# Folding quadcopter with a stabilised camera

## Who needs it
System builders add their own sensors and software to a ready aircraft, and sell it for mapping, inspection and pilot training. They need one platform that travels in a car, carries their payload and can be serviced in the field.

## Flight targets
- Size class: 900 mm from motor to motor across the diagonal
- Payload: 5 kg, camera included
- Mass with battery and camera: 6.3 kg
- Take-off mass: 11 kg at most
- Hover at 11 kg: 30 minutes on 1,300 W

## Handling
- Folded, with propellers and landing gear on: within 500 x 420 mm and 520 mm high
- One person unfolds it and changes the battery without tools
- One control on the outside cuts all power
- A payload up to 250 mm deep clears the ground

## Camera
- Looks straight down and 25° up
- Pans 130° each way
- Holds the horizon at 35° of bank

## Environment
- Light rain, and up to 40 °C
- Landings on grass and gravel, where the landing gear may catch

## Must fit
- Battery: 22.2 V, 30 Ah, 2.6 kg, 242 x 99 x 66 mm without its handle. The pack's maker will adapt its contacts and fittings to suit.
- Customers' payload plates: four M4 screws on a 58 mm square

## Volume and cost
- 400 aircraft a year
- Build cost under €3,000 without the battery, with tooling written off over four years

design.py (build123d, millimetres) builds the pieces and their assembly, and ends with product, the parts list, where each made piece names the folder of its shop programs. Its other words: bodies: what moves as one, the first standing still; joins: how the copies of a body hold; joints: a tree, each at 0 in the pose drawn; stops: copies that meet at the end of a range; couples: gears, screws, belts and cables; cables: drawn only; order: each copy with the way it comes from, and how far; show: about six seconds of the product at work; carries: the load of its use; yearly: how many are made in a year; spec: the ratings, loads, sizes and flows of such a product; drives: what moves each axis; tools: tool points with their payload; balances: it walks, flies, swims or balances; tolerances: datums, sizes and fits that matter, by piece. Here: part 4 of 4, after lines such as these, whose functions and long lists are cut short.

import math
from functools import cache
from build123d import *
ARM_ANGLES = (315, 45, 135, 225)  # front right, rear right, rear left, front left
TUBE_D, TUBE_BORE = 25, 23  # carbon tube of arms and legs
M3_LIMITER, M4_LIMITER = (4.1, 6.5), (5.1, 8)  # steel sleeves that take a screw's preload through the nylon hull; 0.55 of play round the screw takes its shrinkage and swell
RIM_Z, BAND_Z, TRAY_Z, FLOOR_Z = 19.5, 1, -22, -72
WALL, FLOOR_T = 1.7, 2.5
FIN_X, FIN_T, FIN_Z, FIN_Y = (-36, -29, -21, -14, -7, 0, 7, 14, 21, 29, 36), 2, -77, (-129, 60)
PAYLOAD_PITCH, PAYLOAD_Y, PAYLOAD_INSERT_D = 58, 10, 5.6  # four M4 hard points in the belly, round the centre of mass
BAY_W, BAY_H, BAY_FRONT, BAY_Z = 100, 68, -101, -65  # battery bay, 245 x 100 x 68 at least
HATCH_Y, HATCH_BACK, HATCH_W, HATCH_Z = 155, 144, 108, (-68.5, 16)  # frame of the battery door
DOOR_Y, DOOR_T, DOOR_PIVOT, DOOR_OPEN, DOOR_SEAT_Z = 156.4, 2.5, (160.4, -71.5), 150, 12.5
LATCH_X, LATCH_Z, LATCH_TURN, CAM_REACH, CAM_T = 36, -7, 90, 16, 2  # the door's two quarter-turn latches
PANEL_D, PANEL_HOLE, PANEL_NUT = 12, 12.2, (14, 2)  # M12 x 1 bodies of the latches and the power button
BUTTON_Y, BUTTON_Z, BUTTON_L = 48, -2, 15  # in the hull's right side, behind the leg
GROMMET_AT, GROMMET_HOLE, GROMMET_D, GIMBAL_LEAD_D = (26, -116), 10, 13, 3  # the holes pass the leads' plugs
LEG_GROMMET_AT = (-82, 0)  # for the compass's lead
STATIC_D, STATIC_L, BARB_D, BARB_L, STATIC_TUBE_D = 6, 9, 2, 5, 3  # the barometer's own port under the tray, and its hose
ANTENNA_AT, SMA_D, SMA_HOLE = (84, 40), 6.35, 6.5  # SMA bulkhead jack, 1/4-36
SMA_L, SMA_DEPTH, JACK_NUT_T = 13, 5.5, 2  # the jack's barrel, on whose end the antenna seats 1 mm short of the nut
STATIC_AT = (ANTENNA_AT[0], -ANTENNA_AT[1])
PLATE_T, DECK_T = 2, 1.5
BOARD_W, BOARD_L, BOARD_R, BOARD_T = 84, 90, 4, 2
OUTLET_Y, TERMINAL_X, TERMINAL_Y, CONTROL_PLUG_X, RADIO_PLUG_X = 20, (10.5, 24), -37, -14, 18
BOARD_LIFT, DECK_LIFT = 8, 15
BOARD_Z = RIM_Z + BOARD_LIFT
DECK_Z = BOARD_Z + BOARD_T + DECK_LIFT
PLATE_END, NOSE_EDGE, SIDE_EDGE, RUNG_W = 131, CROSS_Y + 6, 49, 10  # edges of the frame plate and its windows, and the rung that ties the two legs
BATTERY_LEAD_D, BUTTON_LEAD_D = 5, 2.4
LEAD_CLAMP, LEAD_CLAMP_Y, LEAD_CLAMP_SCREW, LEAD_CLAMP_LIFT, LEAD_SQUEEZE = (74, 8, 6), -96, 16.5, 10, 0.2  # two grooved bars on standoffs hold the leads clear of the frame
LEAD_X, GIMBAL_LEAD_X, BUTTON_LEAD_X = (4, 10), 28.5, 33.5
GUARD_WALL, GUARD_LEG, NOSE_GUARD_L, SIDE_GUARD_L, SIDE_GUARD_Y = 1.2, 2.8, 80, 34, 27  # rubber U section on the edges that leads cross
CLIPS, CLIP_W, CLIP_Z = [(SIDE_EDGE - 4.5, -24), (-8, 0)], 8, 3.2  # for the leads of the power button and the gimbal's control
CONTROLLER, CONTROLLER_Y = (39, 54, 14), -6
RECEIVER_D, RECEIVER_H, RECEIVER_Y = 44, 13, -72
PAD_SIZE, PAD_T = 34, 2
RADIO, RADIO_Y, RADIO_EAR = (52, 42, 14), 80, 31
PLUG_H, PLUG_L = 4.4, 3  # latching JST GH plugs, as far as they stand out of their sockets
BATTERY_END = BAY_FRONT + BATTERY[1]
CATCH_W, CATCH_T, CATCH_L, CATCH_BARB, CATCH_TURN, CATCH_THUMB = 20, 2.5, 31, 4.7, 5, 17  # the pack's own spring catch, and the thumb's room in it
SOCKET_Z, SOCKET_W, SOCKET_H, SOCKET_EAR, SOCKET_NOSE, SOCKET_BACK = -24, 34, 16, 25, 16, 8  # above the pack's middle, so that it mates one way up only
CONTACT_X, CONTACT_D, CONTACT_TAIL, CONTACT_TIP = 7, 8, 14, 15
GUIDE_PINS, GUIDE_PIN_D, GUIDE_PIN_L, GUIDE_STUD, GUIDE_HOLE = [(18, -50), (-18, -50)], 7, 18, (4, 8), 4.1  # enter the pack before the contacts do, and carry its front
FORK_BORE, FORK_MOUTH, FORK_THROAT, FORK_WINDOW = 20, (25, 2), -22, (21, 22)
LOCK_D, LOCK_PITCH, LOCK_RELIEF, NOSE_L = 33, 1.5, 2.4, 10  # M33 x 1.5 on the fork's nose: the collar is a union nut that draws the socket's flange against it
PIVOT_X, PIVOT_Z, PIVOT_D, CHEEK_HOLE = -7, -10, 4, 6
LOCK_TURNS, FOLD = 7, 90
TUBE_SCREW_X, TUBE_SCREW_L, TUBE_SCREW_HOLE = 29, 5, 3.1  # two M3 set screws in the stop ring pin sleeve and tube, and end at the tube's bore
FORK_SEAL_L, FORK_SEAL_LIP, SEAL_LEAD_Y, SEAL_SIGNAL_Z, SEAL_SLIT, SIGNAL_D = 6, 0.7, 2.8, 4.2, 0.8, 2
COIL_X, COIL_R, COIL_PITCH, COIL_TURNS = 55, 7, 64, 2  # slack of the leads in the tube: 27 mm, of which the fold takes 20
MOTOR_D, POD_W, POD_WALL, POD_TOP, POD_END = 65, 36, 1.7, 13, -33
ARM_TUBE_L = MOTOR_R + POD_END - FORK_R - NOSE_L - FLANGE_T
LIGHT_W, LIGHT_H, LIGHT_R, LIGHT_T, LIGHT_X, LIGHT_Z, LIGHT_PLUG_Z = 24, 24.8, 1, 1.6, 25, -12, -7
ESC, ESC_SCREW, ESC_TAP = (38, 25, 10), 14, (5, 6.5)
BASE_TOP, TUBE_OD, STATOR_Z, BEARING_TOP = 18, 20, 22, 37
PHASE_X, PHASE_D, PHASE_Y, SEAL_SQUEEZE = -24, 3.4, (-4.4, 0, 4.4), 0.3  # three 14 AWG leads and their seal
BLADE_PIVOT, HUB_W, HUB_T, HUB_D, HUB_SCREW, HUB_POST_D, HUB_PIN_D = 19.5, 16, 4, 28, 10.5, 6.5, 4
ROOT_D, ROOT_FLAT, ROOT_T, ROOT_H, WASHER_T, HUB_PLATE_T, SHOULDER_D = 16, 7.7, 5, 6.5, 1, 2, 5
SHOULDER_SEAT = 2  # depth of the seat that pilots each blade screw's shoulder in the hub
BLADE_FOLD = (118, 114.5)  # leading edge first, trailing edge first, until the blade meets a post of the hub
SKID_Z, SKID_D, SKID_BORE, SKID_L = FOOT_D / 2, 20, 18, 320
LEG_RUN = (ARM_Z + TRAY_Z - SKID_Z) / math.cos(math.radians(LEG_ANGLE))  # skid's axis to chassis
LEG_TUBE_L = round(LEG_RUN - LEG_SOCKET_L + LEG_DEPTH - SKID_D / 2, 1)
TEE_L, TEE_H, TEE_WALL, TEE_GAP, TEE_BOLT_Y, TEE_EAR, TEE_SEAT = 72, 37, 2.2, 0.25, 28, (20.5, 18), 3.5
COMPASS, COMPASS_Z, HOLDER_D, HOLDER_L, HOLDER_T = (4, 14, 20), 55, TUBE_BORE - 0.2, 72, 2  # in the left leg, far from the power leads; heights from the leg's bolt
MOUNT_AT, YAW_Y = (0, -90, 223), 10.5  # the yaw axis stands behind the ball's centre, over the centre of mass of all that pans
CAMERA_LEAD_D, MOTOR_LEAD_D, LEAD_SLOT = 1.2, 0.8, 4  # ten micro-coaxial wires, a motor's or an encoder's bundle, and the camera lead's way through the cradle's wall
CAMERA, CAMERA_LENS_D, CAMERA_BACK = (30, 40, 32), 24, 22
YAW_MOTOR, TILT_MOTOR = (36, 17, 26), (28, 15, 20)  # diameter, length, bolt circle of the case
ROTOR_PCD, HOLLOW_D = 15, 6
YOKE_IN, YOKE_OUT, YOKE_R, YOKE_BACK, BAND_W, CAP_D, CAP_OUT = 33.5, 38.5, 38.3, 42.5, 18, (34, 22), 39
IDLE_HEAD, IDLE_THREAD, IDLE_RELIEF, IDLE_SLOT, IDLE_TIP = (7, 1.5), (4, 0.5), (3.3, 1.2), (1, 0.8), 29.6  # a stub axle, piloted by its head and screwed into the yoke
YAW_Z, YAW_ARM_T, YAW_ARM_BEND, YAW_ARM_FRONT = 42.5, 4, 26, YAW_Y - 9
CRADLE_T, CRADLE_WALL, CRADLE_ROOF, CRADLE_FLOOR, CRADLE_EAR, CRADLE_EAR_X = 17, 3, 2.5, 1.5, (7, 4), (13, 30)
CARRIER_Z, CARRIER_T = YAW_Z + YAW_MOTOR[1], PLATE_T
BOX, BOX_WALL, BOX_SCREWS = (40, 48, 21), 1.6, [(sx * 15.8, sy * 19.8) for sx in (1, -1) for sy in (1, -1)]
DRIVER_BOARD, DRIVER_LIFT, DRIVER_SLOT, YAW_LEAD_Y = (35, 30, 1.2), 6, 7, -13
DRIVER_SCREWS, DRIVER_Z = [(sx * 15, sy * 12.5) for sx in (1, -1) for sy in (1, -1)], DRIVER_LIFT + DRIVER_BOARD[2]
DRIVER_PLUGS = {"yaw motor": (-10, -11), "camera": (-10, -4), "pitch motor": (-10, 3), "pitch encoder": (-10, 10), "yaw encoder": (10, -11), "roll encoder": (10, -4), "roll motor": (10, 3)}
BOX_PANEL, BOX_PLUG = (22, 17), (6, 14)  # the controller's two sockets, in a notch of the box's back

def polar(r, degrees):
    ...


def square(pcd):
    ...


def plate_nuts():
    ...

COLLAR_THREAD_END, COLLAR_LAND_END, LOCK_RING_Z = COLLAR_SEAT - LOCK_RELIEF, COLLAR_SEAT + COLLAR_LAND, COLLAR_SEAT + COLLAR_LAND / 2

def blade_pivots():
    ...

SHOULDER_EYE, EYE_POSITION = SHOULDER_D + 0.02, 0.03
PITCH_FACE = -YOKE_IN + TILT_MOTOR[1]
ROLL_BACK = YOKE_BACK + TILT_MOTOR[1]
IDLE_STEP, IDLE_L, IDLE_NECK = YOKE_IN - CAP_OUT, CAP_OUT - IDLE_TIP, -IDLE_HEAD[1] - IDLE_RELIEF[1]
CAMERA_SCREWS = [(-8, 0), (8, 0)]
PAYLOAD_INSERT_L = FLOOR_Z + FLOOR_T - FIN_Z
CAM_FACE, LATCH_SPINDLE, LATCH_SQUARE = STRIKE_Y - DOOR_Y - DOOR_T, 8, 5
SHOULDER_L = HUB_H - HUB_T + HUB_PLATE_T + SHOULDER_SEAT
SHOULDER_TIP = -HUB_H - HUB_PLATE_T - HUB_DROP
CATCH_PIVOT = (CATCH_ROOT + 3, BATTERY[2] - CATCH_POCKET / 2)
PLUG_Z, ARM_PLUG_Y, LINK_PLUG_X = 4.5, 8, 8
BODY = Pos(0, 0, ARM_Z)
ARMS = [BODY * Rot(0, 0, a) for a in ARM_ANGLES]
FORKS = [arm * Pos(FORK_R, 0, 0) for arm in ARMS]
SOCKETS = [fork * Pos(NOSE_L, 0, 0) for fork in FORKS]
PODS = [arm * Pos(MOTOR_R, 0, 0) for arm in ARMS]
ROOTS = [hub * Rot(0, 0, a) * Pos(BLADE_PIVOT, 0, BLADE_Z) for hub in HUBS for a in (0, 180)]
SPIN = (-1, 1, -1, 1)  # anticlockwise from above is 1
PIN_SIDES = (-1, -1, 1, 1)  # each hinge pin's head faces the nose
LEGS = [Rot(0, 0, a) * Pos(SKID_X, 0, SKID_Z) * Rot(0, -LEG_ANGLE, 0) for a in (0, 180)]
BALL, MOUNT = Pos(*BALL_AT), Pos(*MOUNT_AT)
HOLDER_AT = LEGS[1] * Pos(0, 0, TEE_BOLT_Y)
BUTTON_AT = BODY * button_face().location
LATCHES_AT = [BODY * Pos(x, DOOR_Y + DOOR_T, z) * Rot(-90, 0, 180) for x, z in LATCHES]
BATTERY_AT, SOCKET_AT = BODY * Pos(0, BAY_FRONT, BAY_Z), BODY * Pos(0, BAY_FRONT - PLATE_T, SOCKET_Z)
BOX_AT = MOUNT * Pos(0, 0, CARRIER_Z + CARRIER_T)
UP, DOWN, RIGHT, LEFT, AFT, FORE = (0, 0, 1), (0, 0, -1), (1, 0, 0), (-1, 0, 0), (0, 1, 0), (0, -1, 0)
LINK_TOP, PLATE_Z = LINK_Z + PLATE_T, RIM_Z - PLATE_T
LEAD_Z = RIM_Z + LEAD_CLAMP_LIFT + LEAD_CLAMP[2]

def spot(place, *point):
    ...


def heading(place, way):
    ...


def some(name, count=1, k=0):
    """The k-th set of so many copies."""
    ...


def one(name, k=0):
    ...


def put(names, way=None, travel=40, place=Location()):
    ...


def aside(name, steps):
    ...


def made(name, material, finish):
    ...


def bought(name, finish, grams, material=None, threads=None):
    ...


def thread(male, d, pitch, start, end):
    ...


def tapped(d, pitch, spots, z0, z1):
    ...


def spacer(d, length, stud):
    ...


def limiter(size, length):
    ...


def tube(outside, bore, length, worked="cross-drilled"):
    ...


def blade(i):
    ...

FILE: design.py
def bearing(k):
    return [one("Motor bearing outer ring", k), one("Motor bearing inner ring", k)]


BLACK, ANODISED, NYLON, ALU, STRONG_ALU = "#27282a plastic", "#232426 anodised aluminium", "PA6-GF30", "aluminium 6061-T6", "aluminium 7075-T6"
DIE_CAST, COATED = "aluminium A380", "#27282a paint"
# Screws are A2 stainless, mostly black where they show. All that go into metal without a lock nut get medium thread locker, which is listed as glue only on the rotors
FASTENERS = {"ISO4762 M3x8": ["Canopy screw", "Base screw"], "ISO7380 M4x8": ["Tie screw"], "ISO10642 M3x8": ["Lower cross screw"], "ISO7380 M3x6": ["Deck screw", "Radio screw", "Socket screw", "Cam screw"],
             "ISO7380 M3x12": ["Lower fork screw", "Tee screw"], "ISO7380 M3x8": ["Upper fork screw", "Upper cross screw", "Hanger screw"],
             "ISO4762 M3x16": ["Clamp screw"], "ISO10511 M3": ["Clamp nut", "Tee nut"], "ISO7089 M3": ["Fork washer", "Post washer"], "ORING 28x2": ["Lock ring"],
             "ISO4762 M2.5x6": ["Controller screw"], "ISO7380 M5x8": ["Shaft screw"], "ISO7089 M5": ["Shaft washer"], "ISO7380 M3x20": ["Hub screw"], "NYLON M5": ["Blade washer"],
             "ORING 5x2": ["Friction ring"], "ISO10511 M4": ["Hinge nut", "Guide nut"], "ISO4026 M3x5": ["Tube screw"], "ISO2338 3x8": ["Fork dowel"], "ISO2338 3x14": ["Leg key"], "CLINCH M3": ["Plate nut"],
             "STANDOFF M3x8": ["Socket post"], "ISO4762 M4x16": ["Leg screw"], "ISO4762 M3x12": ["Leg clamp screw"], "ISO7380 M3x30": ["Skid bolt"], "ISO7380 M3x35": ["Leg bolt"], "ISO4035 M6": ["Static nut"],
             "ISO7380 M3x16": ["Post screw", "Lead clamp screw"], "ISO4762 M2x5": ["Box screw", "Gimbal controller screw"], "ISO4762 M2x12": ["Ball screw"], "ISO7380 M2.5x6": ["Yaw case screw"],
             "ISO10642 M2x8": ["Yaw rotor screw", "Roll case screw"], "ISO4762 M2x6": ["Roll rotor screw", "Pitch case screw", "Camera screw"], "ISO10642 M2x6": ["Pitch rotor screw"],
             "ISO4762 M2x10": ["Weight screw"], "BEARING 688": ["Motor bearing outer ring", "Motor bearing inner ring"], "BEARING 683": ["Idle bearing inner ring", "Idle bearing outer ring"]}
BLACKENED = ("Canopy screw", "Hub screw", "Clamp screw", "Clamp nut", "Lower fork screw", "Fork washer", "Skid bolt", "Leg bolt", "Leg key", "Pitch case screw", "Roll case screw", "Hanger screw", "Box screw",
             "Ball screw", "Post washer", "Hinge nut")
BRIGHT = ("Leg clamp screw", "Tee screw", "Tee nut")
MOTOR = "frameless outrunner motor 5712, 24 slots in 0.2 mm laminations, 28 N42SH magnets in a steel ring, 320 rpm/V, 22.2 V 480 W (900 W peak)"
YAW_UNIT, TILT_UNIT = [f"brushless gimbal motor {size}, 22.2 V 10 W, hollow shaft, with bearings, end stops and magnetic encoder" for size in (2804, 2204)]
PACK = "lithium battery pack 6S 22.2 V 30 Ah in a hard case, with protection board, thermistor, fuse, 200 A solid-state main switch, handle and spring catch"
CONNECTOR = "floating anti-spark blind-mate battery socket 50 V 200 A, two 8 mm poles and four signal contacts"
LATCH, ANTI_DROP = "sealed quarter-turn cam latch M12 with wing knob, detent and end stops", "anti-drop pin 2 x 19 with push-on cap"
SMA = (SMA_D, 0.706)

pieces = {
    **made("Chassis", NYLON, "#333436 plastic"), **made("Canopy", "ASA", "#f4f4f4 plastic"), **made("Crown", "ASA", "#f4f4f4 plastic"), **made("Canopy gasket", "foam", "black foam"),
    **made("Frame plate", ALU, ANODISED), **made("Side link", ALU, ANODISED), **made("Cross member", ALU, ANODISED), **made("Leg brace", ALU, ANODISED), **made("Lead clamp", "PA12", BLACK),
    **made("Deck", ALU, ANODISED), **made("Battery stop", "aluminium 5052-H32", ANODISED),
    **made("Battery door", NYLON, "#333436 plastic"), **made("Door gasket", "foam", "black foam"),
    **made("Top pad", "foam", "black foam"), **made("Door pad", "foam", "black foam"), **made("Avionics pad", "foam", "black foam"),
    **made("Power board", "FR4", "green plastic"), **made("Light board", "FR4", "white plastic"),
    **made("Arm fork", STRONG_ALU, ANODISED), **made("Arm socket", STRONG_ALU, ANODISED), **made("Lock collar", ALU, ANODISED), **made("Stop ring", ALU, ANODISED),
    **made("Hinge pin", "stainless steel 420", "stainless steel"), **made("Fork seal", "rubber EPDM", "black rubber"),
    **made("Pod housing", DIE_CAST, COATED), **made("Pod clamp", DIE_CAST, COATED), **made("Pod lens", "PC", "#9a9c9e plastic"),
    **made("Lead seal", "rubber EPDM", "black rubber"), **made("Motor base", ALU, ANODISED), **made("Motor bell", ALU, ANODISED), **made("Motor shaft", "stainless steel 303", "stainless steel"),
    **made("Bearing spacer", "stainless steel 303", "stainless steel"), **made("Hub", ALU, ANODISED), **made("Hub plate", ALU, ANODISED), **made("Blade CW", NYLON, "#38393b plastic"), **made("Blade CCW", NYLON, "#38393b plastic"),
    **made("Leg socket", ALU, ANODISED), **made("Tee half", NYLON, BLACK), **made("Foot", "foam", "black foam"), **made("Compass holder", "PA12", BLACK),
    **made("Gimbal post", ALU, ANODISED), **made("Hanger plate", ALU, ANODISED), **made("Carrier plate", ALU, ANODISED), **made("Gimbal box", "ASA", "#38393b plastic"),
    **made("Yaw arm", ALU, ANODISED), **made("Yoke", ALU, ANODISED), **made("Idle pin", "stainless steel 303", "blackened steel"), **made("Cradle", ALU, ANODISED), **made("Balance weight", "brass C360", "brass"),
    **made("Ball front", "ASA", BLACK), **made("Ball rear", ALU, ANODISED), **made("Camera window", "acrylic", "clear"),
    **{name: {"bought": standard, **({"finish": "blackened steel" if name in BLACKENED else "stainless steel"} if name in BLACKENED + BRIGHT else {})} for standard, names in FASTENERS.items() for name in names},
    "Board standoff": spacer(3, BOARD_LIFT, 6), "Deck standoff": spacer(3, DECK_LIFT, 6), "Deck post": spacer(3, DECK_Z - RIM_Z, 6),
    "Lead clamp post": spacer(3, LEAD_CLAMP_LIFT, 6), "Gimbal controller post": spacer(2, DRIVER_LIFT, 3),
    **{name: bought(f"adhesive-lined rubber edge guard for 2 mm sheet, cut to {length}", "black rubber", round(length * 0.014, 1), "rubber EPDM")
       for name, length in (("Nose edge guard", NOSE_GUARD_L), ("Side edge guard", SIDE_GUARD_L))},
    "Lead clip": bought("self-adhesive cable clip for 3 mm", "black plastic", 0.2, "PA6"),
    "Arm tube": tube(TUBE_D, TUBE_BORE, ARM_TUBE_L), "Leg tube": tube(TUBE_D, TUBE_BORE, LEG_TUBE_L, "cross-drilled and notched"), "Skid tube": tube(SKID_D, SKID_BORE, SKID_L),
    "Fork limiter": limiter(M3_LIMITER, FLOOR_T), "Leg limiter": limiter(M4_LIMITER, FLOOR_T), "Post limiter": limiter(M3_LIMITER, PAYLOAD_INSERT_L),
    "Payload insert": bought("flanged closed-end knurled insert M4 x 7.5", "brass", 1.3, "brass C360", tapped(4, 0.7, [(0, 0)], 0, PAYLOAD_INSERT_L)),
    "Latch housing": bought(LATCH, BLACK, 1.2, NYLON, [thread(True, PANEL_D, 1, (0, 0, 0), (0, 0, CAM_FACE + 0.1))]),
    "Latch knob": bought(LATCH, ANODISED, 3.5, ALU, tapped(3, 0.5, [(0, 0)], CAM_FACE - CAM_T + 0.1, CAM_FACE + 5)),
    "Latch cam": bought("straight latch cam 16 mm, 5 mm square", "stainless steel", 2.6, "stainless steel 304"),
    **{name: bought("panel nut M12 x 1", "nickel", 0.9, "brass C360", tapped(PANEL_D, 1, [(0, 0)], 0, PANEL_NUT[1])) for name in ("Latch nut", "Button nut")},
    "Power button": bought("latching push button switch M12, 36 V 2 A, IP67, with ring lamp", ANODISED, 6, ALU, [thread(True, PANEL_D, 1, (0, 0, 0), (0, 0, -10))]),
    "Guide pin": bought("connector guide pin 7 x 18, with M4 x 8 stud", ANODISED, 2.1, STRONG_ALU, [thread(True, 4, 0.7, (0, 0, 0), (0, 0, -GUIDE_STUD[1]))]),
    "Socket grommet": bought("rubber grommet 4.2 x 7 x 3", "black rubber", 0.3, "rubber EPDM"),
    **{name: bought("wide washer ISO 7093 3.2 x 9 x 0.8", "stainless steel", 0.35, "stainless steel 304") for name in ("Socket washer", "Cam washer")},
    "Hinge washer": bought("bronze thrust washer 4.2 x 9 x 0.8", "bronze", 0.35, "phosphor bronze"),
    "Hinge bush": bought("bronze bush 4 x 6 x 10", "bronze", 1.3, "phosphor bronze"),
    "Hinge spring": bought("disc spring DIN 2093 10 x 4.2 x 0.5, 0.75 free", "stainless steel", 0.25, "stainless spring steel 301"),
    "Blade screw": bought("hardened low-head shoulder screw 5 f9 x 14, M4 x 4", "blackened steel", 3.6, "stainless steel 420", [thread(True, 4, 0.7, (0, 0, -SHOULDER_L), (0, 0, SHOULDER_TIP))]),
    "Door pin": bought("half-length grooved pin ISO 8741 3 x 10", "stainless steel", 0.5, "stainless steel 303"),
    "Sealing washer": bought("nylon sealing washer 3 x 5.5 x 0.5", "white plastic", 0.01, "PA6"),
    "Vent": bought("self-adhesive membrane vent 10", "white plastic", 0.02),
    "Static port": bought("static pressure port M6 x 9, with 6 mm membrane and 2 mm hose barb", ANODISED, 1.2, ALU, [thread(True, STATIC_D, 1, (0, 0, 0), (0, 0, STATIC_L))]),
    "Shim": bought("bearing shim 8 x 10.4 x 0.5", "stainless steel", 0.1, "stainless steel 304"),

    "Battery": bought(PACK, "#4a4f58 plastic", 2596), "Battery catch": bought(PACK, BLACK, 4),
    "Battery socket": bought(CONNECTOR, "yellow plastic", 12),
    "Battery contact": bought(CONNECTOR, "gold", 9, "brass C360"),
    "Flight controller": bought("flight controller 5 V 2.5 W, with gyroscopes, accelerometers and ported barometer", "#d8702a plastic", 40),
    "Satellite receiver": bought("GNSS receiver 5 V 0.7 W", "black plastic", 30),
    "Compass": bought("three-axis compass module 5 V 0.1 W, potted", "black plastic", 2),
    "Radio": bought("control and video radio 2.4 GHz, 12 V 6 W", "aluminium", 60),
    "Antenna jack": bought("SMA bulkhead jack, 13 mm barrel", "gold", 3, "brass C360", [thread(True, *SMA, (0, 0, 0), (0, 0, -SMA_L))]),
    "Jack nut": bought("SMA nut 1/4-36", "gold", 0.5, "brass C360", tapped(*SMA, [(0, 0)], 0, JACK_NUT_T)),
    "Antenna": bought("rod antenna 2.4 GHz, SMA", BLACK, 16, threads=tapped(*SMA, [(0, 0)], 0, -SMA_DEPTH)),
    "Grommet": bought("split rubber grommet 3 x 10 x 2.5", "black rubber", 0.6, "rubber EPDM"),
    "Damper": bought("silicone gimbal damper 12 x 6, 250 g", "black rubber", 0.9, "silicone"),
    "Safety pin": bought(ANTI_DROP, BLACK, 0.15, "PA6"), "Safety cap": bought(ANTI_DROP, BLACK, 0.07, "PA6"),
    "Stator": bought(MOTOR, "copper", 125), "Magnet ring": bought(MOTOR, "steel", 48),
    "Speed controller": bought("brushless speed controller 22.2 V 60 A, potted, with 5 V light output", "black plastic", 32),
    "Gimbal controller": bought("three-axis gimbal controller 22.2 V 1.5 A, with 12 V camera output, seven inner sockets and socket panel", "black plastic", 9),
    "Camera": bought("zoom camera module 12 V 3 W, with motion sensor", "#b9bdc2 paint", 60, threads=tapped(2, 0.4, CAMERA_SCREWS, CAMERA[2] / 2, CAMERA[2] / 2 - 5)),
    "Yaw motor case": bought(YAW_UNIT, ANODISED, 28, threads=tapped(2.5, 0.45, square(YAW_MOTOR[2]), 0, 5)),
    "Yaw motor rotor": bought(YAW_UNIT, ANODISED, 18, threads=tapped(2, 0.4, square(ROTOR_PCD), YAW_MOTOR[1], YAW_MOTOR[1] - 5)),
    "Tilt motor case": bought(TILT_UNIT, ANODISED, 17, threads=tapped(2, 0.4, square(TILT_MOTOR[2]), 0, 5)),
    "Tilt motor rotor": bought(TILT_UNIT, ANODISED, 11, threads=tapped(2, 0.4, square(ROTOR_PCD), TILT_MOTOR[1], TILT_MOTOR[1] - 5)),
}
pieces["Arm fork"]["threads"] = [thread(True, LOCK_D, LOCK_PITCH, (LOCK_RELIEF, 0, 0), (NOSE_L, 0, 0))]
pieces["Lock collar"]["threads"] = tapped(LOCK_D, LOCK_PITCH, [(0, 0)], 0, COLLAR_THREAD_END)
pieces["Idle pin"]["threads"] = [thread(True, *IDLE_THREAD, (0, 0, IDLE_NECK), (0, 0, IDLE_STEP))]
pieces["Yoke"]["threads"] = [thread(False, *IDLE_THREAD, (CAP_OUT - IDLE_HEAD[1], 0, 0), (YOKE_IN, 0, 0))]

bodies = {
    "frame": ["Chassis-1"], "battery": ["Battery-1"], "catch": ["Battery catch-1"],
    "door": ["Battery door-1", "Door gasket-1", *[copy for name in ("Door pad", "Door pin", "Latch housing", "Latch nut") for copy in some(name, 2)]],
    **{f"latch {k + 1}": [one(name, k) for name in ("Latch knob", "Latch cam", "Cam washer", "Cam screw")] for k in range(2)},
    "yaw": ["Yaw motor rotor-1", "Yaw arm-1", "Tilt motor case-1", *some("Yaw rotor screw", 4), *some("Roll case screw", 4)],
    "roll": ["Tilt motor rotor-1", "Yoke-1", "Tilt motor case-2", "Idle pin-1", "Idle bearing inner ring-1", *some("Roll rotor screw", 4), *some("Pitch case screw", 4)],
    "ball": ["Tilt motor rotor-2", "Cradle-1", "Balance weight-1", "Weight screw-1", "Camera-1", "Ball front-1", "Ball rear-1", "Camera window-1", "Idle bearing outer ring-1", *some("Pitch rotor screw", 4), *some("Camera screw", 2), *some("Ball screw", 4)],
}
UNLATCHED = {"latch 1": LATCH_TURN, "latch 2": LATCH_TURN}
joints = [
    {"name": "gimbal yaw", "type": "hinge", "on": "frame", "moves": "yaw", "at": spot(MOUNT, 0, 0, YAW_Z), "axis": UP, "range": [-150, 150]},
    {"name": "gimbal roll", "type": "hinge", "on": "yaw", "moves": "roll", "at": spot(BALL, 0, YOKE_BACK, 0), "axis": AFT, "range": [-40, 40]},
    {"name": "gimbal pitch", "type": "hinge", "on": "roll", "moves": "ball", "at": spot(BALL, PITCH_FACE, 0, 0), "axis": RIGHT, "range": [-40, 90]},
    {"name": "door", "type": "hinge", "on": "frame", "moves": "door", "at": spot(BODY, 0, *DOOR_PIVOT), "axis": LEFT, "range": [0, DOOR_OPEN], "after": UNLATCHED, "holds_by": ["Latch cam-1", "Chassis-1"]},
    *[{"name": f"latch {k + 1}", "type": "hinge", "on": "door", "moves": f"latch {k + 1}", "at": spot(at, 0, 0, 0), "axis": way, "range": [0, LATCH_TURN],
       "holds_by": [one("Latch housing", k), one("Latch knob", k)]} for k, (at, way) in enumerate(zip(LATCHES_AT, (FORE, AFT)))],
    {"name": "battery", "type": "slide", "on": "frame", "moves": "battery", "at": spot(BODY, 0, BATTERY_END, BAY_Z), "axis": AFT, "range": [0, HATCH_Y - BAY_FRONT], "comes_out": True,
     "after": {**UNLATCHED, "door": DOOR_OPEN, "battery catch": CATCH_TURN}, "holds_by": ["Battery catch-1", "Chassis-1"]},
    {"name": "battery catch", "type": "hinge", "on": "battery", "moves": "catch", "at": spot(BATTERY_AT, 0, *CATCH_PIVOT), "axis": LEFT, "range": [0, CATCH_TURN],
     "after": {**UNLATCHED, "door": DOOR_OPEN}, "holds_by": ["Battery-1", "Battery catch-1"]},
]
stops = [{"joint": "door", "at": DOOR_OPEN, "between": ["Battery door-1", "Chassis-1"]}, {"joint": "battery", "at": 0, "between": ["Battery-1", "Battery stop-1"]}]
drives = [{"joint": "gimbal yaw", "by": ["Yaw motor case-1", "Yaw motor rotor-1"], "rated": 0.06, "peak": 0.1, "speed": 120},
          *[{"joint": f"gimbal {axis}", "by": [one("Tilt motor case", k), one("Tilt motor rotor", k)], "rated": 0.03, "peak": 0.05, "speed": 120} for k, axis in enumerate(("roll", "pitch"))]]
HULL_SLEEVES = [*some("Fork limiter", 16), *some("Leg limiter", 8), *some("Post limiter", 4), *some("Payload insert", 4)]
joins = [
    ["Crown-1", "Canopy-1", "glue"], ["Canopy gasket-1", "Chassis-1", "glue"], ["Vent-1", "Chassis-1", "glue"], *[[g, "Chassis-1", "snap"] for g in some("Grommet", 3)],
    *[[sleeve, "Chassis-1", "press"] for sleeve in HULL_SLEEVES],  # melted in with a hot tip; their knurls are not drawn
    *[[pin, "Battery stop-1", "press"] for pin in some("Socket post", 2)], *[[g, "Battery socket-1", "snap"] for g in some("Socket grommet", 2)],
    ["Compass holder-1", "Leg tube-2", "glue"], ["Compass-1", "Compass holder-1", "glue"],
    *[[piece, "Frame plate-1", "glue"] for piece in ("Nose edge guard-1", "Side edge guard-1", *some("Lead clip", len(CLIPS)))],
    *[[p, "Battery door-1", "glue"] for p in some("Door pad", 2)], ["Door gasket-1", "Battery door-1", "glue"], *[[pin, "Battery door-1", "press"] for pin in some("Door pin", 2)],
    *[[nut, "Frame plate-1", "press"] for nut in some("Plate nut", len(plate_nuts()))], *[[p, "Frame plate-1", "glue"] for p in some("Top pad", 2)],
    *[[p, "Deck-1", "glue"] for p in some("Avionics pad", 2)], ["Flight controller-1", "Avionics pad-1", "glue"], ["Satellite receiver-1", "Avionics pad-2", "glue"],
    *[[d, plate, "snap"] for d in some("Damper", 4) for plate in ("Carrier plate-1", "Hanger plate-1")],
    ["Camera window-1", "Ball front-1", "glue"], ["Idle bearing outer ring-1", "Cradle-1", "press"], *[[key, one("Leg socket", k), "press"] for k in range(2) for key in some("Leg key", 2, k)],
    *[[one("Leg tube", k), one("Leg socket", k), "clamp"] for k in range(2)], *[[foot, one("Skid tube", k), "press"] for k in range(2) for foot in some("Foot", 2, k)],
]
# A bead of silicone closes each arm's notch in the hull round the fork, and holds the gimbal's leads in their channels; thermal paste lies between camera, cradle and the ball's rear half. Neither is drawn
couples, fork_steps, arm_steps, propeller_steps = [], [], [], []
for k, (fork, pod, side) in enumerate(zip(FORKS, PODS, PIN_SIDES)):
    n, out = k + 1, heading(fork, RIGHT)
    mine = lambda *names: [one(name, k) for name in names]
    bodies[f"arm {n}"] = [*mine("Arm socket", "Stop ring", "Arm tube", "Pod housing", "Pod clamp", "Pod lens", "Light board", "Motor base", "Lead seal", "Speed controller", "Stator"),
                          *some("Tube screw", 2, k), *some("Clamp screw", 4, k), *some("Clamp nut", 4, k), *some("Base screw", 4, k), *some("Controller screw", 2, k), *some("Motor bearing outer ring", 2, k)]
    bodies[f"collar {n}"] = mine("Lock collar", "Lock ring")
    bodies[f"rotor {n}"] = [*mine("Motor bell", "Magnet ring", "Motor shaft", "Shim", "Bearing spacer", "Shaft washer", "Shaft screw", "Hub", "Hub plate"), *some("Motor bearing inner ring", 2, k),
                            *some("Hub screw", 2, k), *some("Blade screw", 2, k), *some("Blade washer", 4, k), *some("Friction ring", 2, k)]
    joints += [
        {"name": f"fold {n}", "type": "hinge", "on": "frame", "moves": f"arm {n}", "at": spot(fork, PIVOT_X, 0, PIVOT_Z), "axis": heading(fork, AFT), "range": [0, FOLD],
         "after": {f"lock {n}.turn": 360 * LOCK_TURNS}, "holds_by": mine("Lock collar", "Arm fork")},
        {"name": f"lock {n}", "type": "turn-slide", "on": f"arm {n}", "moves": f"collar {n}", "at": spot(fork, NOSE_L, 0, 0), "axis": out,
         "range": {"turn": [0, 360 * LOCK_TURNS], "slide": [0, LOCK_TURNS * LOCK_PITCH]}, "holds_by": mine("Lock ring", "Arm socket")},
        {"name": f"rotor {n}", "type": "hinge", "on": f"arm {n}", "moves": f"rotor {n}", "at": spot(pod, 0, 0, STATOR_Z), "axis": (0, 0, SPIN[k])}]
    stops += [{"joint": f"fold {n}", "at": FOLD, "between": mine("Arm socket", "Arm fork")}, {"joint": f"lock {n}.slide", "at": LOCK_TURNS * LOCK_PITCH, "between": mine("Lock collar", "Stop ring")}]
    couples.append({"follows": f"lock {n}.slide", "drive": f"lock {n}.turn", "ratio": LOCK_PITCH / 360, "between": mine("Lock collar", "Arm fork")})  # the collar rides on the arm, and screws onto the fork
    drives.append({"joint": f"rotor {n}", "by": mine("Stator", "Magnet ring"), "rated": 1.05, "peak": 1.4, "speed": 31200})
    for i, letter in zip((2 * k, 2 * k + 1), "ab"):
        bodies[f"blade {n}{letter}"] = [blade(i)]
        joints.append({"name": f"blade {n}{letter}", "type": "hinge", "on": f"rotor {n}", "moves": f"blade {n}{letter}", "at": spot(ROOTS[i], 0, 0, 0), "axis": (0, 0, SPIN[k]),
                       "range": [-BLADE_FOLD[1], BLADE_FOLD[0]], "holds_by": [one("Blade washer", 2 * i + 1), blade(i)]})  # the friction ring presses; in flight, rotation pulls the blade straight
        stops += [{"joint": f"blade {n}{letter}", "at": end, "between": [blade(i), one("Hub", k)]} for end in (-BLADE_FOLD[1], BLADE_FOLD[0])]
        joins += [[one("Motor bearing outer ring", i), one("Motor base", k), "press"], [one("Blade screw", i), one("Hub", k), "glue"], [one("Hub screw", i), one("Motor bell", k), "glue"]]
    joins += [[*mine("Arm tube", "Arm socket"), "glue"], *[[pin, one("Arm fork", k), "press"] for pin in some("Fork dowel", 2, k)],
              [*mine("Pod lens", "Pod housing"), "glue"], [*mine("Lead seal", "Motor base"), "press"], [*mine("Stator", "Motor base"), "glue"], [*mine("Magnet ring", "Motor bell"), "glue"], [*mine("Motor shaft", "Motor bell"), "press"],
              [*mine("Shaft screw", "Motor shaft"), "glue"], [*mine("Hinge bush", "Arm fork"), "press"], [*mine("Fork seal", "Arm fork"), "press"]]
    fork_steps += [aside(f"fork {n}", [put(mine("Arm fork")), put(some("Fork dowel", 2, k), DOWN, 12), put(mine("Hinge bush"), (0, -side, 0), 15, fork)]), put(f"@fork {n}", UP, 60)]
    arm_steps += [
        aside(f"bell {n}", [put(mine("Motor bell")), put(mine("Magnet ring"), DOWN), put(mine("Motor shaft"), UP), put(mine("Shim"), DOWN)]),
        aside(f"motor {n}", [put(mine("Motor base")), put(bearing(2 * k), DOWN), put(mine("Bearing spacer"), UP), put(bearing(2 * k + 1), UP), put(mine("Stator"), UP), put(f"@bell {n}", UP),
                             put(mine("Shaft washer"), DOWN), put(mine("Shaft screw"), DOWN), put(mine("Lead seal"), DOWN), put(mine("Speed controller"), DOWN), put(some("Controller screw", 2, k), DOWN)]),
        aside(f"pod {n}", [put(mine("Pod housing")), put(mine("Pod lens"), RIGHT, 20, pod), put(mine("Light board"), UP), put(f"@motor {n}", UP), put(some("Base screw", 4, k), DOWN, 50), put(some("Clamp nut", 4, k), DOWN)]),
        aside(f"collar {n}", [put(mine("Lock collar")), put(mine("Lock ring"), LEFT, 25, fork)]),
        aside(f"arm {n}", [put(mine("Arm socket")), put(mine("Arm tube"), RIGHT, 40, fork), put(f"@collar {n}", RIGHT, 280, fork), put(mine("Stop ring"), RIGHT, 250, fork),
                           put(one("Tube screw", 2 * k), AFT, 10, fork), put(one("Tube screw", 2 * k + 1), FORE, 10, fork),
                           put(f"@pod {n}", DOWN, 70), put(mine("Pod clamp"), UP, 50), put(some("Clamp screw", 4, k), UP, 50)]),
        put(mine("Fork seal"), RIGHT, 40, fork), put(f"@arm {n}", RIGHT, 40, fork), put(some("Hinge washer", 2, k), DOWN, 20), put(mine("Hinge pin"), (0, side, 0), 50, fork),
        *[put(name, (0, -side, 0), 10, fork) for name in some("Hinge spring", 2, k) + mine("Hinge nut")]]
    washers = some("Blade washer", 4, k)
    propeller_steps += [
        aside(f"propeller {n}", [put(mine("Hub")), put(washers[::2], UP), put([blade(2 * k), blade(2 * k + 1)], UP), put(washers[1::2], UP), put(some("Friction ring", 2, k), UP),
                                 put(mine("Hub plate"), UP), put(some("Blade screw", 2, k), UP)]),
        put(f"@propeller {n}", UP), put(some("Hub screw", 2, k), UP)]

leg_steps = [aside("compass", [put("Compass holder-1"), put("Compass-1", RIGHT, 15, LEGS[1])]), aside("compass leg", [put("Leg tube-2"), put("@compass", DOWN, 100, LEGS[1])])]
root_steps = []
for k, leg in enumerate(LEGS):
    root_steps += [aside(f"leg socket {k + 1}", [put(one("Leg socket", k)), put(one("Leg key", 2 * k), AFT, 16, leg), put(one("Leg key", 2 * k + 1), FORE, 16, leg)]),
                   put(f"@leg socket {k + 1}", DOWN, 70), put(one("Leg brace", k), UP, 60), put(some("Leg screw", 4, k), UP, 60)]
    nuts = [*some("Tee nut", 2, k), one("Tee nut", 4 + k), one("Tee nut", 6 + k)]
    leg_steps += [
        aside(f"leg {k + 1}", [put(one("Tee half", 2 * k + 1)), put(one("Skid tube", k), RIGHT, 30, leg), put("@compass leg" if k else "Leg tube-1", RIGHT, 30, leg), put(one("Tee half", 2 * k), RIGHT, 30, leg),
                               put([*some("Tee screw", 2, k), one("Skid bolt", k), one("Leg bolt", k)], RIGHT, 45, leg), put(nuts, LEFT, 20, leg),
                               put(one("Foot", 2 * k), AFT, 50, leg), put(one("Foot", 2 * k + 1), FORE, 50, leg)]),
        put(f"@leg {k + 1}", DOWN, 45, leg), put(some("Leg clamp screw", 2, k), FORE, 16, leg)]

# The gimbal's leads are threaded link by link, from the camera outward, and are plugged into the open controller; its box goes on last, from above
gimbal_steps = [
    aside("ball", [put("Cradle-1"), put(["Idle bearing outer ring-1", "Idle bearing inner ring-1"], RIGHT), put(["Tilt motor case-2", "Tilt motor rotor-2"], LEFT), put(some("Pitch rotor screw", 4), RIGHT, 70),
                   put("Balance weight-1", RIGHT, 20), put("Weight screw-1", RIGHT, 20), put("Camera-1", FORE, 60), put(some("Camera screw", 2), UP),
                   put("Ball rear-1", AFT, 50), put("Ball front-1", FORE, 50), put(some("Ball screw", 4), FORE, 60), put("Camera window-1", FORE)]),
    aside("yoke", [put("Yoke-1"), put(["Tilt motor case-1", "Tilt motor rotor-1"], AFT), put(some("Roll rotor screw", 4), FORE, 70), put("@ball", FORE, 90), put("Idle pin-1", RIGHT), put(some("Pitch case screw", 4), LEFT)]),
    aside("hanger", [put("Hanger plate-1"), put(some("Gimbal post", 4), UP), put(some("Hanger screw", 4), DOWN)]),
    aside("gimbal", [put(["Yaw motor case-1", "Yaw motor rotor-1"]), put("Yaw arm-1", DOWN), put(some("Yaw rotor screw", 4), DOWN), put("Carrier plate-1", UP), put(some("Yaw case screw", 4), UP),
                     put("@yoke", FORE, 90), put(some("Roll case screw", 4), AFT), put(some("Gimbal controller post", 4), UP), put("Gimbal controller-1", UP), put(some("Gimbal controller screw", 4), UP),
                     put("Gimbal box-1", UP), put(some("Box screw", 4), UP),
                     put(some("Damper", 4), UP), put("@hanger", UP), put(some("Safety pin", 4), UP), put(some("Safety cap", 4), DOWN, 6), put(some("Post washer", 4), UP)])]

order = [
    put("Chassis-1"), put(HULL_SLEEVES, UP, 110), put(some("Grommet", 3), UP, 110), put("Vent-1", UP, 110),
    aside("socket", [put(["Battery socket-1", *some("Battery contact", 2)]), put(some("Socket grommet", 2), FORE, 10)]),
    aside("stop", [put("Battery stop-1"), put(some("Socket post", 2), AFT, 12), put(some("Guide pin", 2), AFT, 12), put(some("Guide nut", 2), FORE, 12), put("@socket", FORE), put(some("Socket washer", 2), FORE), put(some("Socket screw", 2), FORE)]),
    put("@stop", UP, 100),
    aside("inner frame", [put("Side link-1"), put(some("Cross member", 2), UP), put("Side link-2", DOWN), put(some("Lower cross screw", 8), DOWN)]), put("@inner frame", UP, 60),
    put("Power button-1", UP, 20, BUTTON_AT), put("Button nut-1", DOWN, 16, BUTTON_AT), *fork_steps, put(some("Fork washer", 16), DOWN, 70), put(some("Lower fork screw", 16), DOWN, 70),
    *root_steps, put(some("Antenna jack", 2), UP, 60), put(some("Jack nut", 2), DOWN, 70), put("Static port-1", DOWN, 70), put("Static nut-1", UP, 60),
    *gimbal_steps, put("@gimbal", DOWN), put(some("Post screw", 4), UP, 110),
    aside("plate", [put("Frame plate-1"), put(some("Plate nut", len(plate_nuts())), DOWN), put(some("Top pad", 2), DOWN),
                    put("Nose edge guard-1", FORE, 6), put("Side edge guard-1", RIGHT, 6), put(some("Lead clip", len(CLIPS)), UP)]), put("@plate", UP),
    put(some("Upper fork screw", 16), UP), put(some("Upper cross screw", 6), UP), put(some("Tie screw", 4), UP), put("Radio-1", UP), put(some("Radio screw", 2), UP),
    put(some("Board standoff", 4), UP), put("Power board-1", UP), put(some("Lead clamp post", 2), UP), put("Lead clamp-1", UP), put("Lead clamp-2", UP), put(some("Lead clamp screw", 2), UP),
    put(some("Deck standoff", 4), UP), put(some("Deck post", 2), UP), put("Deck-1", UP), put(some("Deck screw", 6), UP),
    put(some("Avionics pad", 2), UP), put(["Flight controller-1", "Satellite receiver-1"], UP),
    *leg_steps, put(some("Antenna", 2), DOWN, 20), *arm_steps,
    aside("door", [put("Battery door-1"), put(some("Door pad", 2), FORE), put("Door gasket-1", FORE), *[put([one("Latch housing", k), one("Latch knob", k)], AFT) for k in range(2)],
                   put(some("Latch nut", 2), FORE), put(some("Latch cam", 2), FORE), put(some("Cam washer", 2), FORE), put(some("Cam screw", 2), FORE)]),
    put(["Battery-1", "Battery catch-1"], AFT, 280), {**put("@door", AFT), "turn": {"at": spot(BODY, 0, *DOOR_PIVOT), "axis": LEFT, "angle": 90}}, put("Door pin-1", LEFT, 14), put("Door pin-2", RIGHT, 14),
    put("Canopy gasket-1", UP, 60), aside("canopy", [put("Canopy-1"), put("Crown-1", UP)]), put("@canopy", UP, 60), put(some("Sealing washer", 6), UP), put(some("Canopy screw", 6), UP), *propeller_steps]


def lead(d, colour, *runs):
    """runs: a body, the place that its points count from, and pairs of point and direction."""
    return {"d": d, "finish": f"{colour} rubber", "through": [[body, spot(place, *p), heading(place, way)] for body, place, *points in runs for p, way in zip(points[::2], points[1::2])]}


def coil(start):
    """Points and directions of a lead that winds along the arm's tube from that angle."""
    rise, run = COIL_PITCH / (2 * math.pi), []
    for quarter in range(4 * COIL_TURNS + 1):
        angle = start + 90 * quarter
        run += [(COIL_X + COIL_PITCH * quarter / 4, *polar(COIL_R, angle)), (rise, *polar(COIL_R, angle + 90))]
    return run


# Supply rails
#   22.2 V, 64 A in hover at the 11 kg take-off mass; 162 A at the motors' 900 W peak, 180 A with the pack sagged to 20 V: battery (main switch, fuse, protection) > 200 A socket >
#     two 10 AWG leads and two 85 A terminals a pole > the power board's shunts > four XT60 outlets
#   22.2 V, 2 A fuse on the power board > gimbal's supply lead > gimbal controller > 12 V to the camera. Another payload takes this plug and the control lead's
#   12 V, 2 A: fuse and regulator on the power board > radio
#   5 V, 2 A: fuse and regulator on the power board > flight controller > satellite receiver, and the compass in the left leg
# Loads
#   rotor motors, 24 A in loaded hover, 47 A peak: three 14 AWG phase leads from the 60 A speed controller under each
#   speed controllers, 16 A, 45 A peak: two 14 AWG leads with an XT60 plug, and a signal lead from the flight controller; the plugs pass tube, socket and fork, and the slit seal goes on after them
#   pod lights: 5 V from the speed controller's light output
#   gimbal motors, 0.5 A peak, and their encoders: a fine bundle each from the gimbal controller; those of roll, pitch and camera pass the hollow shafts
#   gimbal's control and video: a lead from the radio's camera port
#   antennas: a coaxial lead each from the radio
#   barometer: a hose of 1.5 mm bore from the static port under the tray to the flight controller
#   stop: the power button on the hull's side opens the battery's main switch through the socket's signal contacts, which cuts everything; its ring lamp shows that the
#     aircraft is live. The radio disarms the speed controllers. There are no brakes or fans.
# Each lead ends at its plug; the plugs on the power board, the braid over the leads in hinges and tubes, and the boards' lacquer are not drawn
FC_Z, FC_SIDE = DECK_Z + DECK_T + PAD_T + PLUG_Z, CONTROLLER[0] / 2 + PLUG_L
FC_FRONT, FC_BACK, RADIO_FRONT = CONTROLLER_Y - CONTROLLER[1] / 2 - PLUG_L, CONTROLLER_Y + CONTROLLER[1] / 2 + PLUG_L, RADIO_Y - RADIO[1] / 2 - PLUG_L
cables = []
TOP = BOARD_Z + BOARD_T
CLAMP_FRONT, CLAMP_BACK, NOSE_BEND = LEAD_CLAMP_Y - LEAD_CLAMP[1] / 2, LEAD_CLAMP_Y + LEAD_CLAMP[1] / 2, 18


def through_clamp(x):
    """Forward through the lead clamp, and down in front of the frame plate's guarded edge."""
    return (x, CLAMP_BACK, LEAD_Z), FORE, (x, CLAMP_FRONT, LEAD_Z), FORE, (x, CLAMP_FRONT - NOSE_BEND, LEAD_Z - NOSE_BEND), DOWN


def through_clip(k):
    x, y = CLIPS[k]
    return (x, y + CLIP_W / 2, RIM_Z + CLIP_Z), FORE, (x, y - CLIP_W / 2, RIM_Z + CLIP_Z), FORE


for k, (arm, fork, socket, pod) in enumerate(zip(ARMS, FORKS, SOCKETS, PODS)):
    name, (sx, sy) = f"arm {k + 1}", [round(v * 2 ** 0.5) for v in polar(1, ARM_ANGLES[k])]
    corner = lambda *points: [(sx * x, sy * y, z) for x, y, z in points]
    sealed = lambda y, z: ("frame", fork, (-44, y, z), RIGHT, (FORK_THROAT, y, z), RIGHT, (FORK_THROAT + FORK_SEAL_L, y, z), RIGHT)
    for colour, s in (("red", sx * sy), ("black", -sx * sy)):
        side = s * sx * sy
        y, outlet = 1.9 * side, OUTLET_Y + 3.6 * s
        cables.append(lead(PHASE_D, colour,
                           ("frame", BODY, *corner((BOARD_W / 2, outlet, TOP + 3), RIGHT, (BOARD_W / 2 + 12, outlet, TOP + 3), RIGHT, (72 - 3 * s, 42, 19), (0, 0.8, -0.6))),
                           sealed(SEAL_LEAD_Y * side, 0),
                           (name, socket, (1, y, 0), RIGHT, (TUBE_SCREW_X, 2 * y, -1), RIGHT, *coil(90 - 90 * side)),
                           (name, pod, (-60, 2.6 * y, -4), RIGHT, (-33, 2.6 * y, -4), RIGHT, (-18, 4.4 * y, -6), RIGHT, (-6, 4.4 * y, -7), RIGHT, (4, 4.4 * y, POD_TOP - ESC[2]), UP)))
    cables.append(lead(SIGNAL_D, "white",
                       ("frame", BODY, *corner((FC_SIDE, ARM_PLUG_Y + sy * CONTROLLER_Y, FC_Z), RIGHT, (55, 33, 39), (0.3, 0.7, -0.6), (61, 58, 16), (0.3, 0.7, -0.6))),
                       sealed(0, SEAL_SIGNAL_Z), (name, socket, (1, 0, 3), RIGHT, (TUBE_SCREW_X, 0, 5), RIGHT, *coil(90)),
                       (name, pod, (-60, 0, 3), RIGHT, (-33, 0, -6.5), RIGHT, (-18, 0, -10.2), RIGHT, (-6, 0, -10), RIGHT, (4, 0, POD_TOP - ESC[2]), UP)))
    for y in PHASE_Y:
        cables.append(lead(PHASE_D, "black", (name, pod, (PHASE_X + 20, y, POD_TOP - ESC[2]), DOWN, (PHASE_X + 10, y, -7), LEFT, (PHASE_X, y, 3), UP, (PHASE_X, y, STATOR_Z - 2.5), UP)))
    cables.append(lead(1.6, "red", (name, pod, (9, 0, POD_TOP - ESC[2]), DOWN, (16, 0, LIGHT_PLUG_Z), RIGHT, (LIGHT_X, 0, LIGHT_PLUG_Z), RIGHT)))
for colour, s in (("red", 1), ("black", -1)):
    for terminal, x in zip(TERMINAL_X, LEAD_X):
        tail = BAY_FRONT - PLATE_T - CONTACT_TAIL + BATTERY_LEAD_D / 2
        cables.append(lead(BATTERY_LEAD_D, colour, ("frame", BODY, (s * terminal, TERMINAL_Y - 4, TOP + 6), FORE, *through_clamp(s * x), (s * x, tail, SOCKET_Z + BATTERY_LEAD_D / 2), DOWN)))
for s in (1, -1):
    cables.append(lead(2, "black", ("frame", BODY, (s * (RADIO[0] / 2 + PLUG_L), RADIO_Y - 14, RIM_Z + 7), (s, 0, 0), (s * 72, 56, 27), (s, -0.5, -0.1), (s * ANTENNA_AT[0], ANTENNA_AT[1], 10), DOWN, (s * ANTENNA_AT[0], ANTENNA_AT[1], LINK_TOP + 8), DOWN)))


def to_gimbal(s, *start):
    """From the hull's nose through a grommet, and in a free loop along the gimbal's box to the socket in its back."""
    (x, y), (u, z), beside, back = GROMMET_AT, BOX_PLUG, BOX[0] / 2 + 3, BOX[1] / 2 + PLUG_L
    return lead(GIMBAL_LEAD_D, "black",
                ("frame", BODY, *start, *through_clamp(s * GIMBAL_LEAD_X), (s * x, y - 2, -30), DOWN, (s * x, y, FLOOR_Z + 6), DOWN, (s * x, y, FLOOR_Z - 2), DOWN),
                ("frame", BOX_AT, (s * beside, -12, z + 2), AFT, (s * (beside + 1), back + 3, z + 2), AFT, (s * 15, back + 13, z + 1), (-s, 0, 0), (s * u, back + 3, z), FORE, (s * u, back, z), FORE))


cables += [
    lead(2.4, "red", ("frame", BODY, (CONTROL_PLUG_X, BOARD_L / 2, TOP + 2), AFT, (CONTROL_PLUG_X, 55, 42), UP, (CONTROL_PLUG_X, 45, FC_Z), FORE, (CONTROL_PLUG_X, FC_BACK, FC_Z), FORE)),  # 5 V, current and voltage
    lead(2.4, "red", ("frame", BODY, (RADIO_PLUG_X, BOARD_L / 2, TOP + 2), AFT, (RADIO_PLUG_X, RADIO_FRONT, RIM_Z + 7), AFT)),  # 12 V to the radio
    lead(2, "white", ("frame", BODY, (LINK_PLUG_X, FC_BACK, FC_Z), AFT, (LINK_PLUG_X, 41, FC_Z), AFT, (LINK_PLUG_X, 49, 40), DOWN, (LINK_PLUG_X, RADIO_FRONT, RIM_Z + 7), AFT)),  # control link
    lead(2.4, "white", ("frame", BODY, (0, FC_FRONT, FC_Z), FORE, (0, RECEIVER_Y + RECEIVER_D / 2 + PLUG_L, FC_Z), FORE)),  # satellite receiver
    lead(GIMBAL_LEAD_D, "white", ("frame", HOLDER_AT, (0, 0, COMPASS_Z + COMPASS[2] / 2 + PLUG_L), UP, (2, 0, HOLDER_L + 15), UP, (4, 0, LEG_RUN - TEE_BOLT_Y - 25), UP),
         ("frame", BODY, (*LEG_GROMMET_AT, TRAY_Z - 2), UP, (*LEG_GROMMET_AT, LINK_TOP + 1), UP, (-69, -3, -2), (1, -0.4, 0.5), (-59, -11, 20), (0.1, -0.1, 1), (-52, -9, 41), (0.7, 0.15, 0.7),
          (-FC_SIDE, CONTROLLER_Y, FC_Z), RIGHT)),  # compass
    lead(STATIC_TUBE_D, "white", ("frame", BODY, (*STATIC_AT, TRAY_Z + STATIC_L + BARB_L), UP, (76, -23, 15), (-0.5, 0.6, 0.6), (52, -9, 41), (-0.7, 0.15, 0.7),
                                  (CONTROLLER[0] / 2 + BARB_L, CONTROLLER_Y, FC_Z), LEFT)),  # the barometer's hose
    lead(BUTTON_LEAD_D, "black", ("frame", BUTTON_AT, (0, 0, -BUTTON_L), DOWN),
         ("frame", BODY, (72, 51, 2), (-1, -0.3, 0.3), (57, 38, 17), (-0.5, -0.6, 0.7), (SIDE_EDGE, SIDE_GUARD_Y, RIM_Z + CLIP_Z), (-0.5, -1, 0), *through_clip(0), (CLIPS[0][0], -48, RIM_Z + 4), FORE,
          *through_clamp(BUTTON_LEAD_X), (29, -126, -10), (-0.4, -0.4, -1), (11, -131, -29), (-1, 0, -0.2), (0, -120, SOCKET_Z - 6), AFT, (0, BAY_FRONT - PLATE_T - SOCKET_BACK - PLUG_L, SOCKET_Z - 6), AFT)),  # power button and its lamp
    to_gimbal(1, (0, -BOARD_L / 2, TOP + 2), FORE, (14, -66, 27), (1, -0.8, 0)),  # supply
    to_gimbal(-1, (-LINK_PLUG_X, RADIO_FRONT, RIM_Z + 3.5), FORE, *through_clip(1), (-LINK_PLUG_X, -BOARD_L / 2, RIM_Z + CLIP_Z), FORE, (-20, -68, 26), (-0.7, -0.8, 0.3))]  # control and video, under the power board


def from_driver(plug, x, y):
    """From a socket of the gimbal's controller over into the slot of its board."""
    (u, v), top = DRIVER_PLUGS[plug], DRIVER_Z + PLUG_L
    return "frame", BOX_AT, (u, v, top), UP, ((u + x) / 2, (v + y) / 2, top + 5), (x - u, y - v, 0), (x, y, top), DOWN


for plug_name, x in (("yaw motor", -0.6), ("yaw encoder", 0.6)):
    cables.append(lead(MOTOR_LEAD_D, "black", (*from_driver(plug_name, x, YAW_LEAD_Y), (x, YAW_LEAD_Y, -CARRIER_T), DOWN)))

for plug_name, x, y, z in (("camera", -1.6, -2, -0.95), ("pitch motor", -0.6, 0, 0.1), ("pitch encoder", 0.2, 2, 0.95), ("roll encoder", 1, -2, 0), ("roll motor", 1.8, 0, 0)):
    end = plug_name.split()[0]
    runs = [(*from_driver(plug_name, x, y), (x, -1, -CARRIER_T), DOWN),
            ("yaw", BALL, (x, YAW_Y - 1, YAW_Z + 1.5), DOWN, (x, YAW_Y + 3.5, YAW_Z - 3), AFT, (x, 36, YAW_Z - 3), AFT, (x, ROLL_BACK + 1.8, 16.5), DOWN)]
    if end == "roll":
        runs.append(("yaw", BALL, (x, ROLL_BACK, 9), (0, -0.5, -1)))
    else:
        runs += [("yaw", BALL, (x, ROLL_BACK + 1.8, 4 + z), DOWN, (x + 1, ROLL_BACK - 2.5, z), FORE),
                 ("roll", BALL, (0.8, YOKE_BACK + 1.5, z), FORE, (-3.8, YOKE_R + 1.3, z), (-1, -0.1, 0), (*polar(YOKE_R + 1.4, 140), z), (*polar(1, 230), 0), (-YOKE_IN - 1.8, 13, z), FORE)]
        if end == "pitch":
            runs.append(("roll", BALL, (-YOKE_IN, 6, z), (0.5, -1, 0)))
        else:
            slot = PITCH_FACE + CRADLE_WALL - 0.8
            runs += [("roll", BALL, (-YOKE_IN - 1.8, 4, z), FORE, (-YOKE_IN + 2.5, 0, z), RIGHT),
                     ("ball", BALL, (PITCH_FACE - 2, 0, z), RIGHT, (slot, 4.5, 0), AFT, (slot, CAMERA_BACK, 0), AFT, (-6, CAMERA_BACK + 9, 0), RIGHT, (0, CAMERA_BACK + PLUG_L, 0), FORE)]
    cables.append(lead(CAMERA_LEAD_D if end == "camera" else MOTOR_LEAD_D, "black", *runs))

# Each blade screw's shoulder is a close fit in both hub and plate, so both hold the places of these holes closely
tolerances = {name: {"general": "ISO 2768-mK", "features": [{"at": [x, y, z], "d": SHOULDER_EYE, "position": EYE_POSITION} for x, y in blade_pivots()]}
              for name, z in (("Hub", HUB_T - SHOULDER_SEAT / 2), ("Hub plate", HUB_PLATE_T / 2))}

turns = lambda count: {f"rotor {n}": 360 * count for n in range(1, 5)}
product = {
    "name": "Folding 900 mm quadcopter with gimbal camera", "yearly": 400, "balances": True,
    "pieces": pieces, "bodies": bodies, "joints": joints, "joins": joins, "stops": stops, "couples": couples, "drives": drives, "cables": cables, "order": order, "tolerances": tolerances,
    "tools": [{"on": "Chassis-1", "at": spot(BODY, 0, PAYLOAD_Y, FIN_Z), "payload_kg": 5}],
    "carries": [{"on": some("Payload insert", 4), "newtons": 50}],
    "show": [{"move": {**turns(4), "gimbal pitch": 70}, "seconds": 1.5, "steady": True},
             {"move": {**turns(8), "gimbal yaw": 110, "gimbal pitch": 30, "gimbal roll": 25}, "seconds": 1.5, "steady": True},
             {"move": {**turns(12), "gimbal yaw": -70, "gimbal roll": -25}, "seconds": 1.5, "steady": True},
             {"move": {**turns(14), "gimbal yaw": 0, "gimbal pitch": 0, "gimbal roll": 0}, "seconds": 1},
             {"move": {**{f"lock {n}.turn": 360 * LOCK_TURNS for n in range(1, 5)}, **{f"blade {k + 1}{c}": s * SPIN[k] * 85 for k in range(4) for c, s in (("a", 1), ("b", -1))}}, "seconds": 1},
             {"move": {f"fold {n}": FOLD for n in range(1, 5)}, "seconds": 1.5}],
    "spec": {"grams": 6300, "volts": 22.2, "watts": 1300, "run_hours": 0.5, "loads": [{"on": hub, "newtons": 50, "way": UP} for hub in some("Hub", 4)]},
}
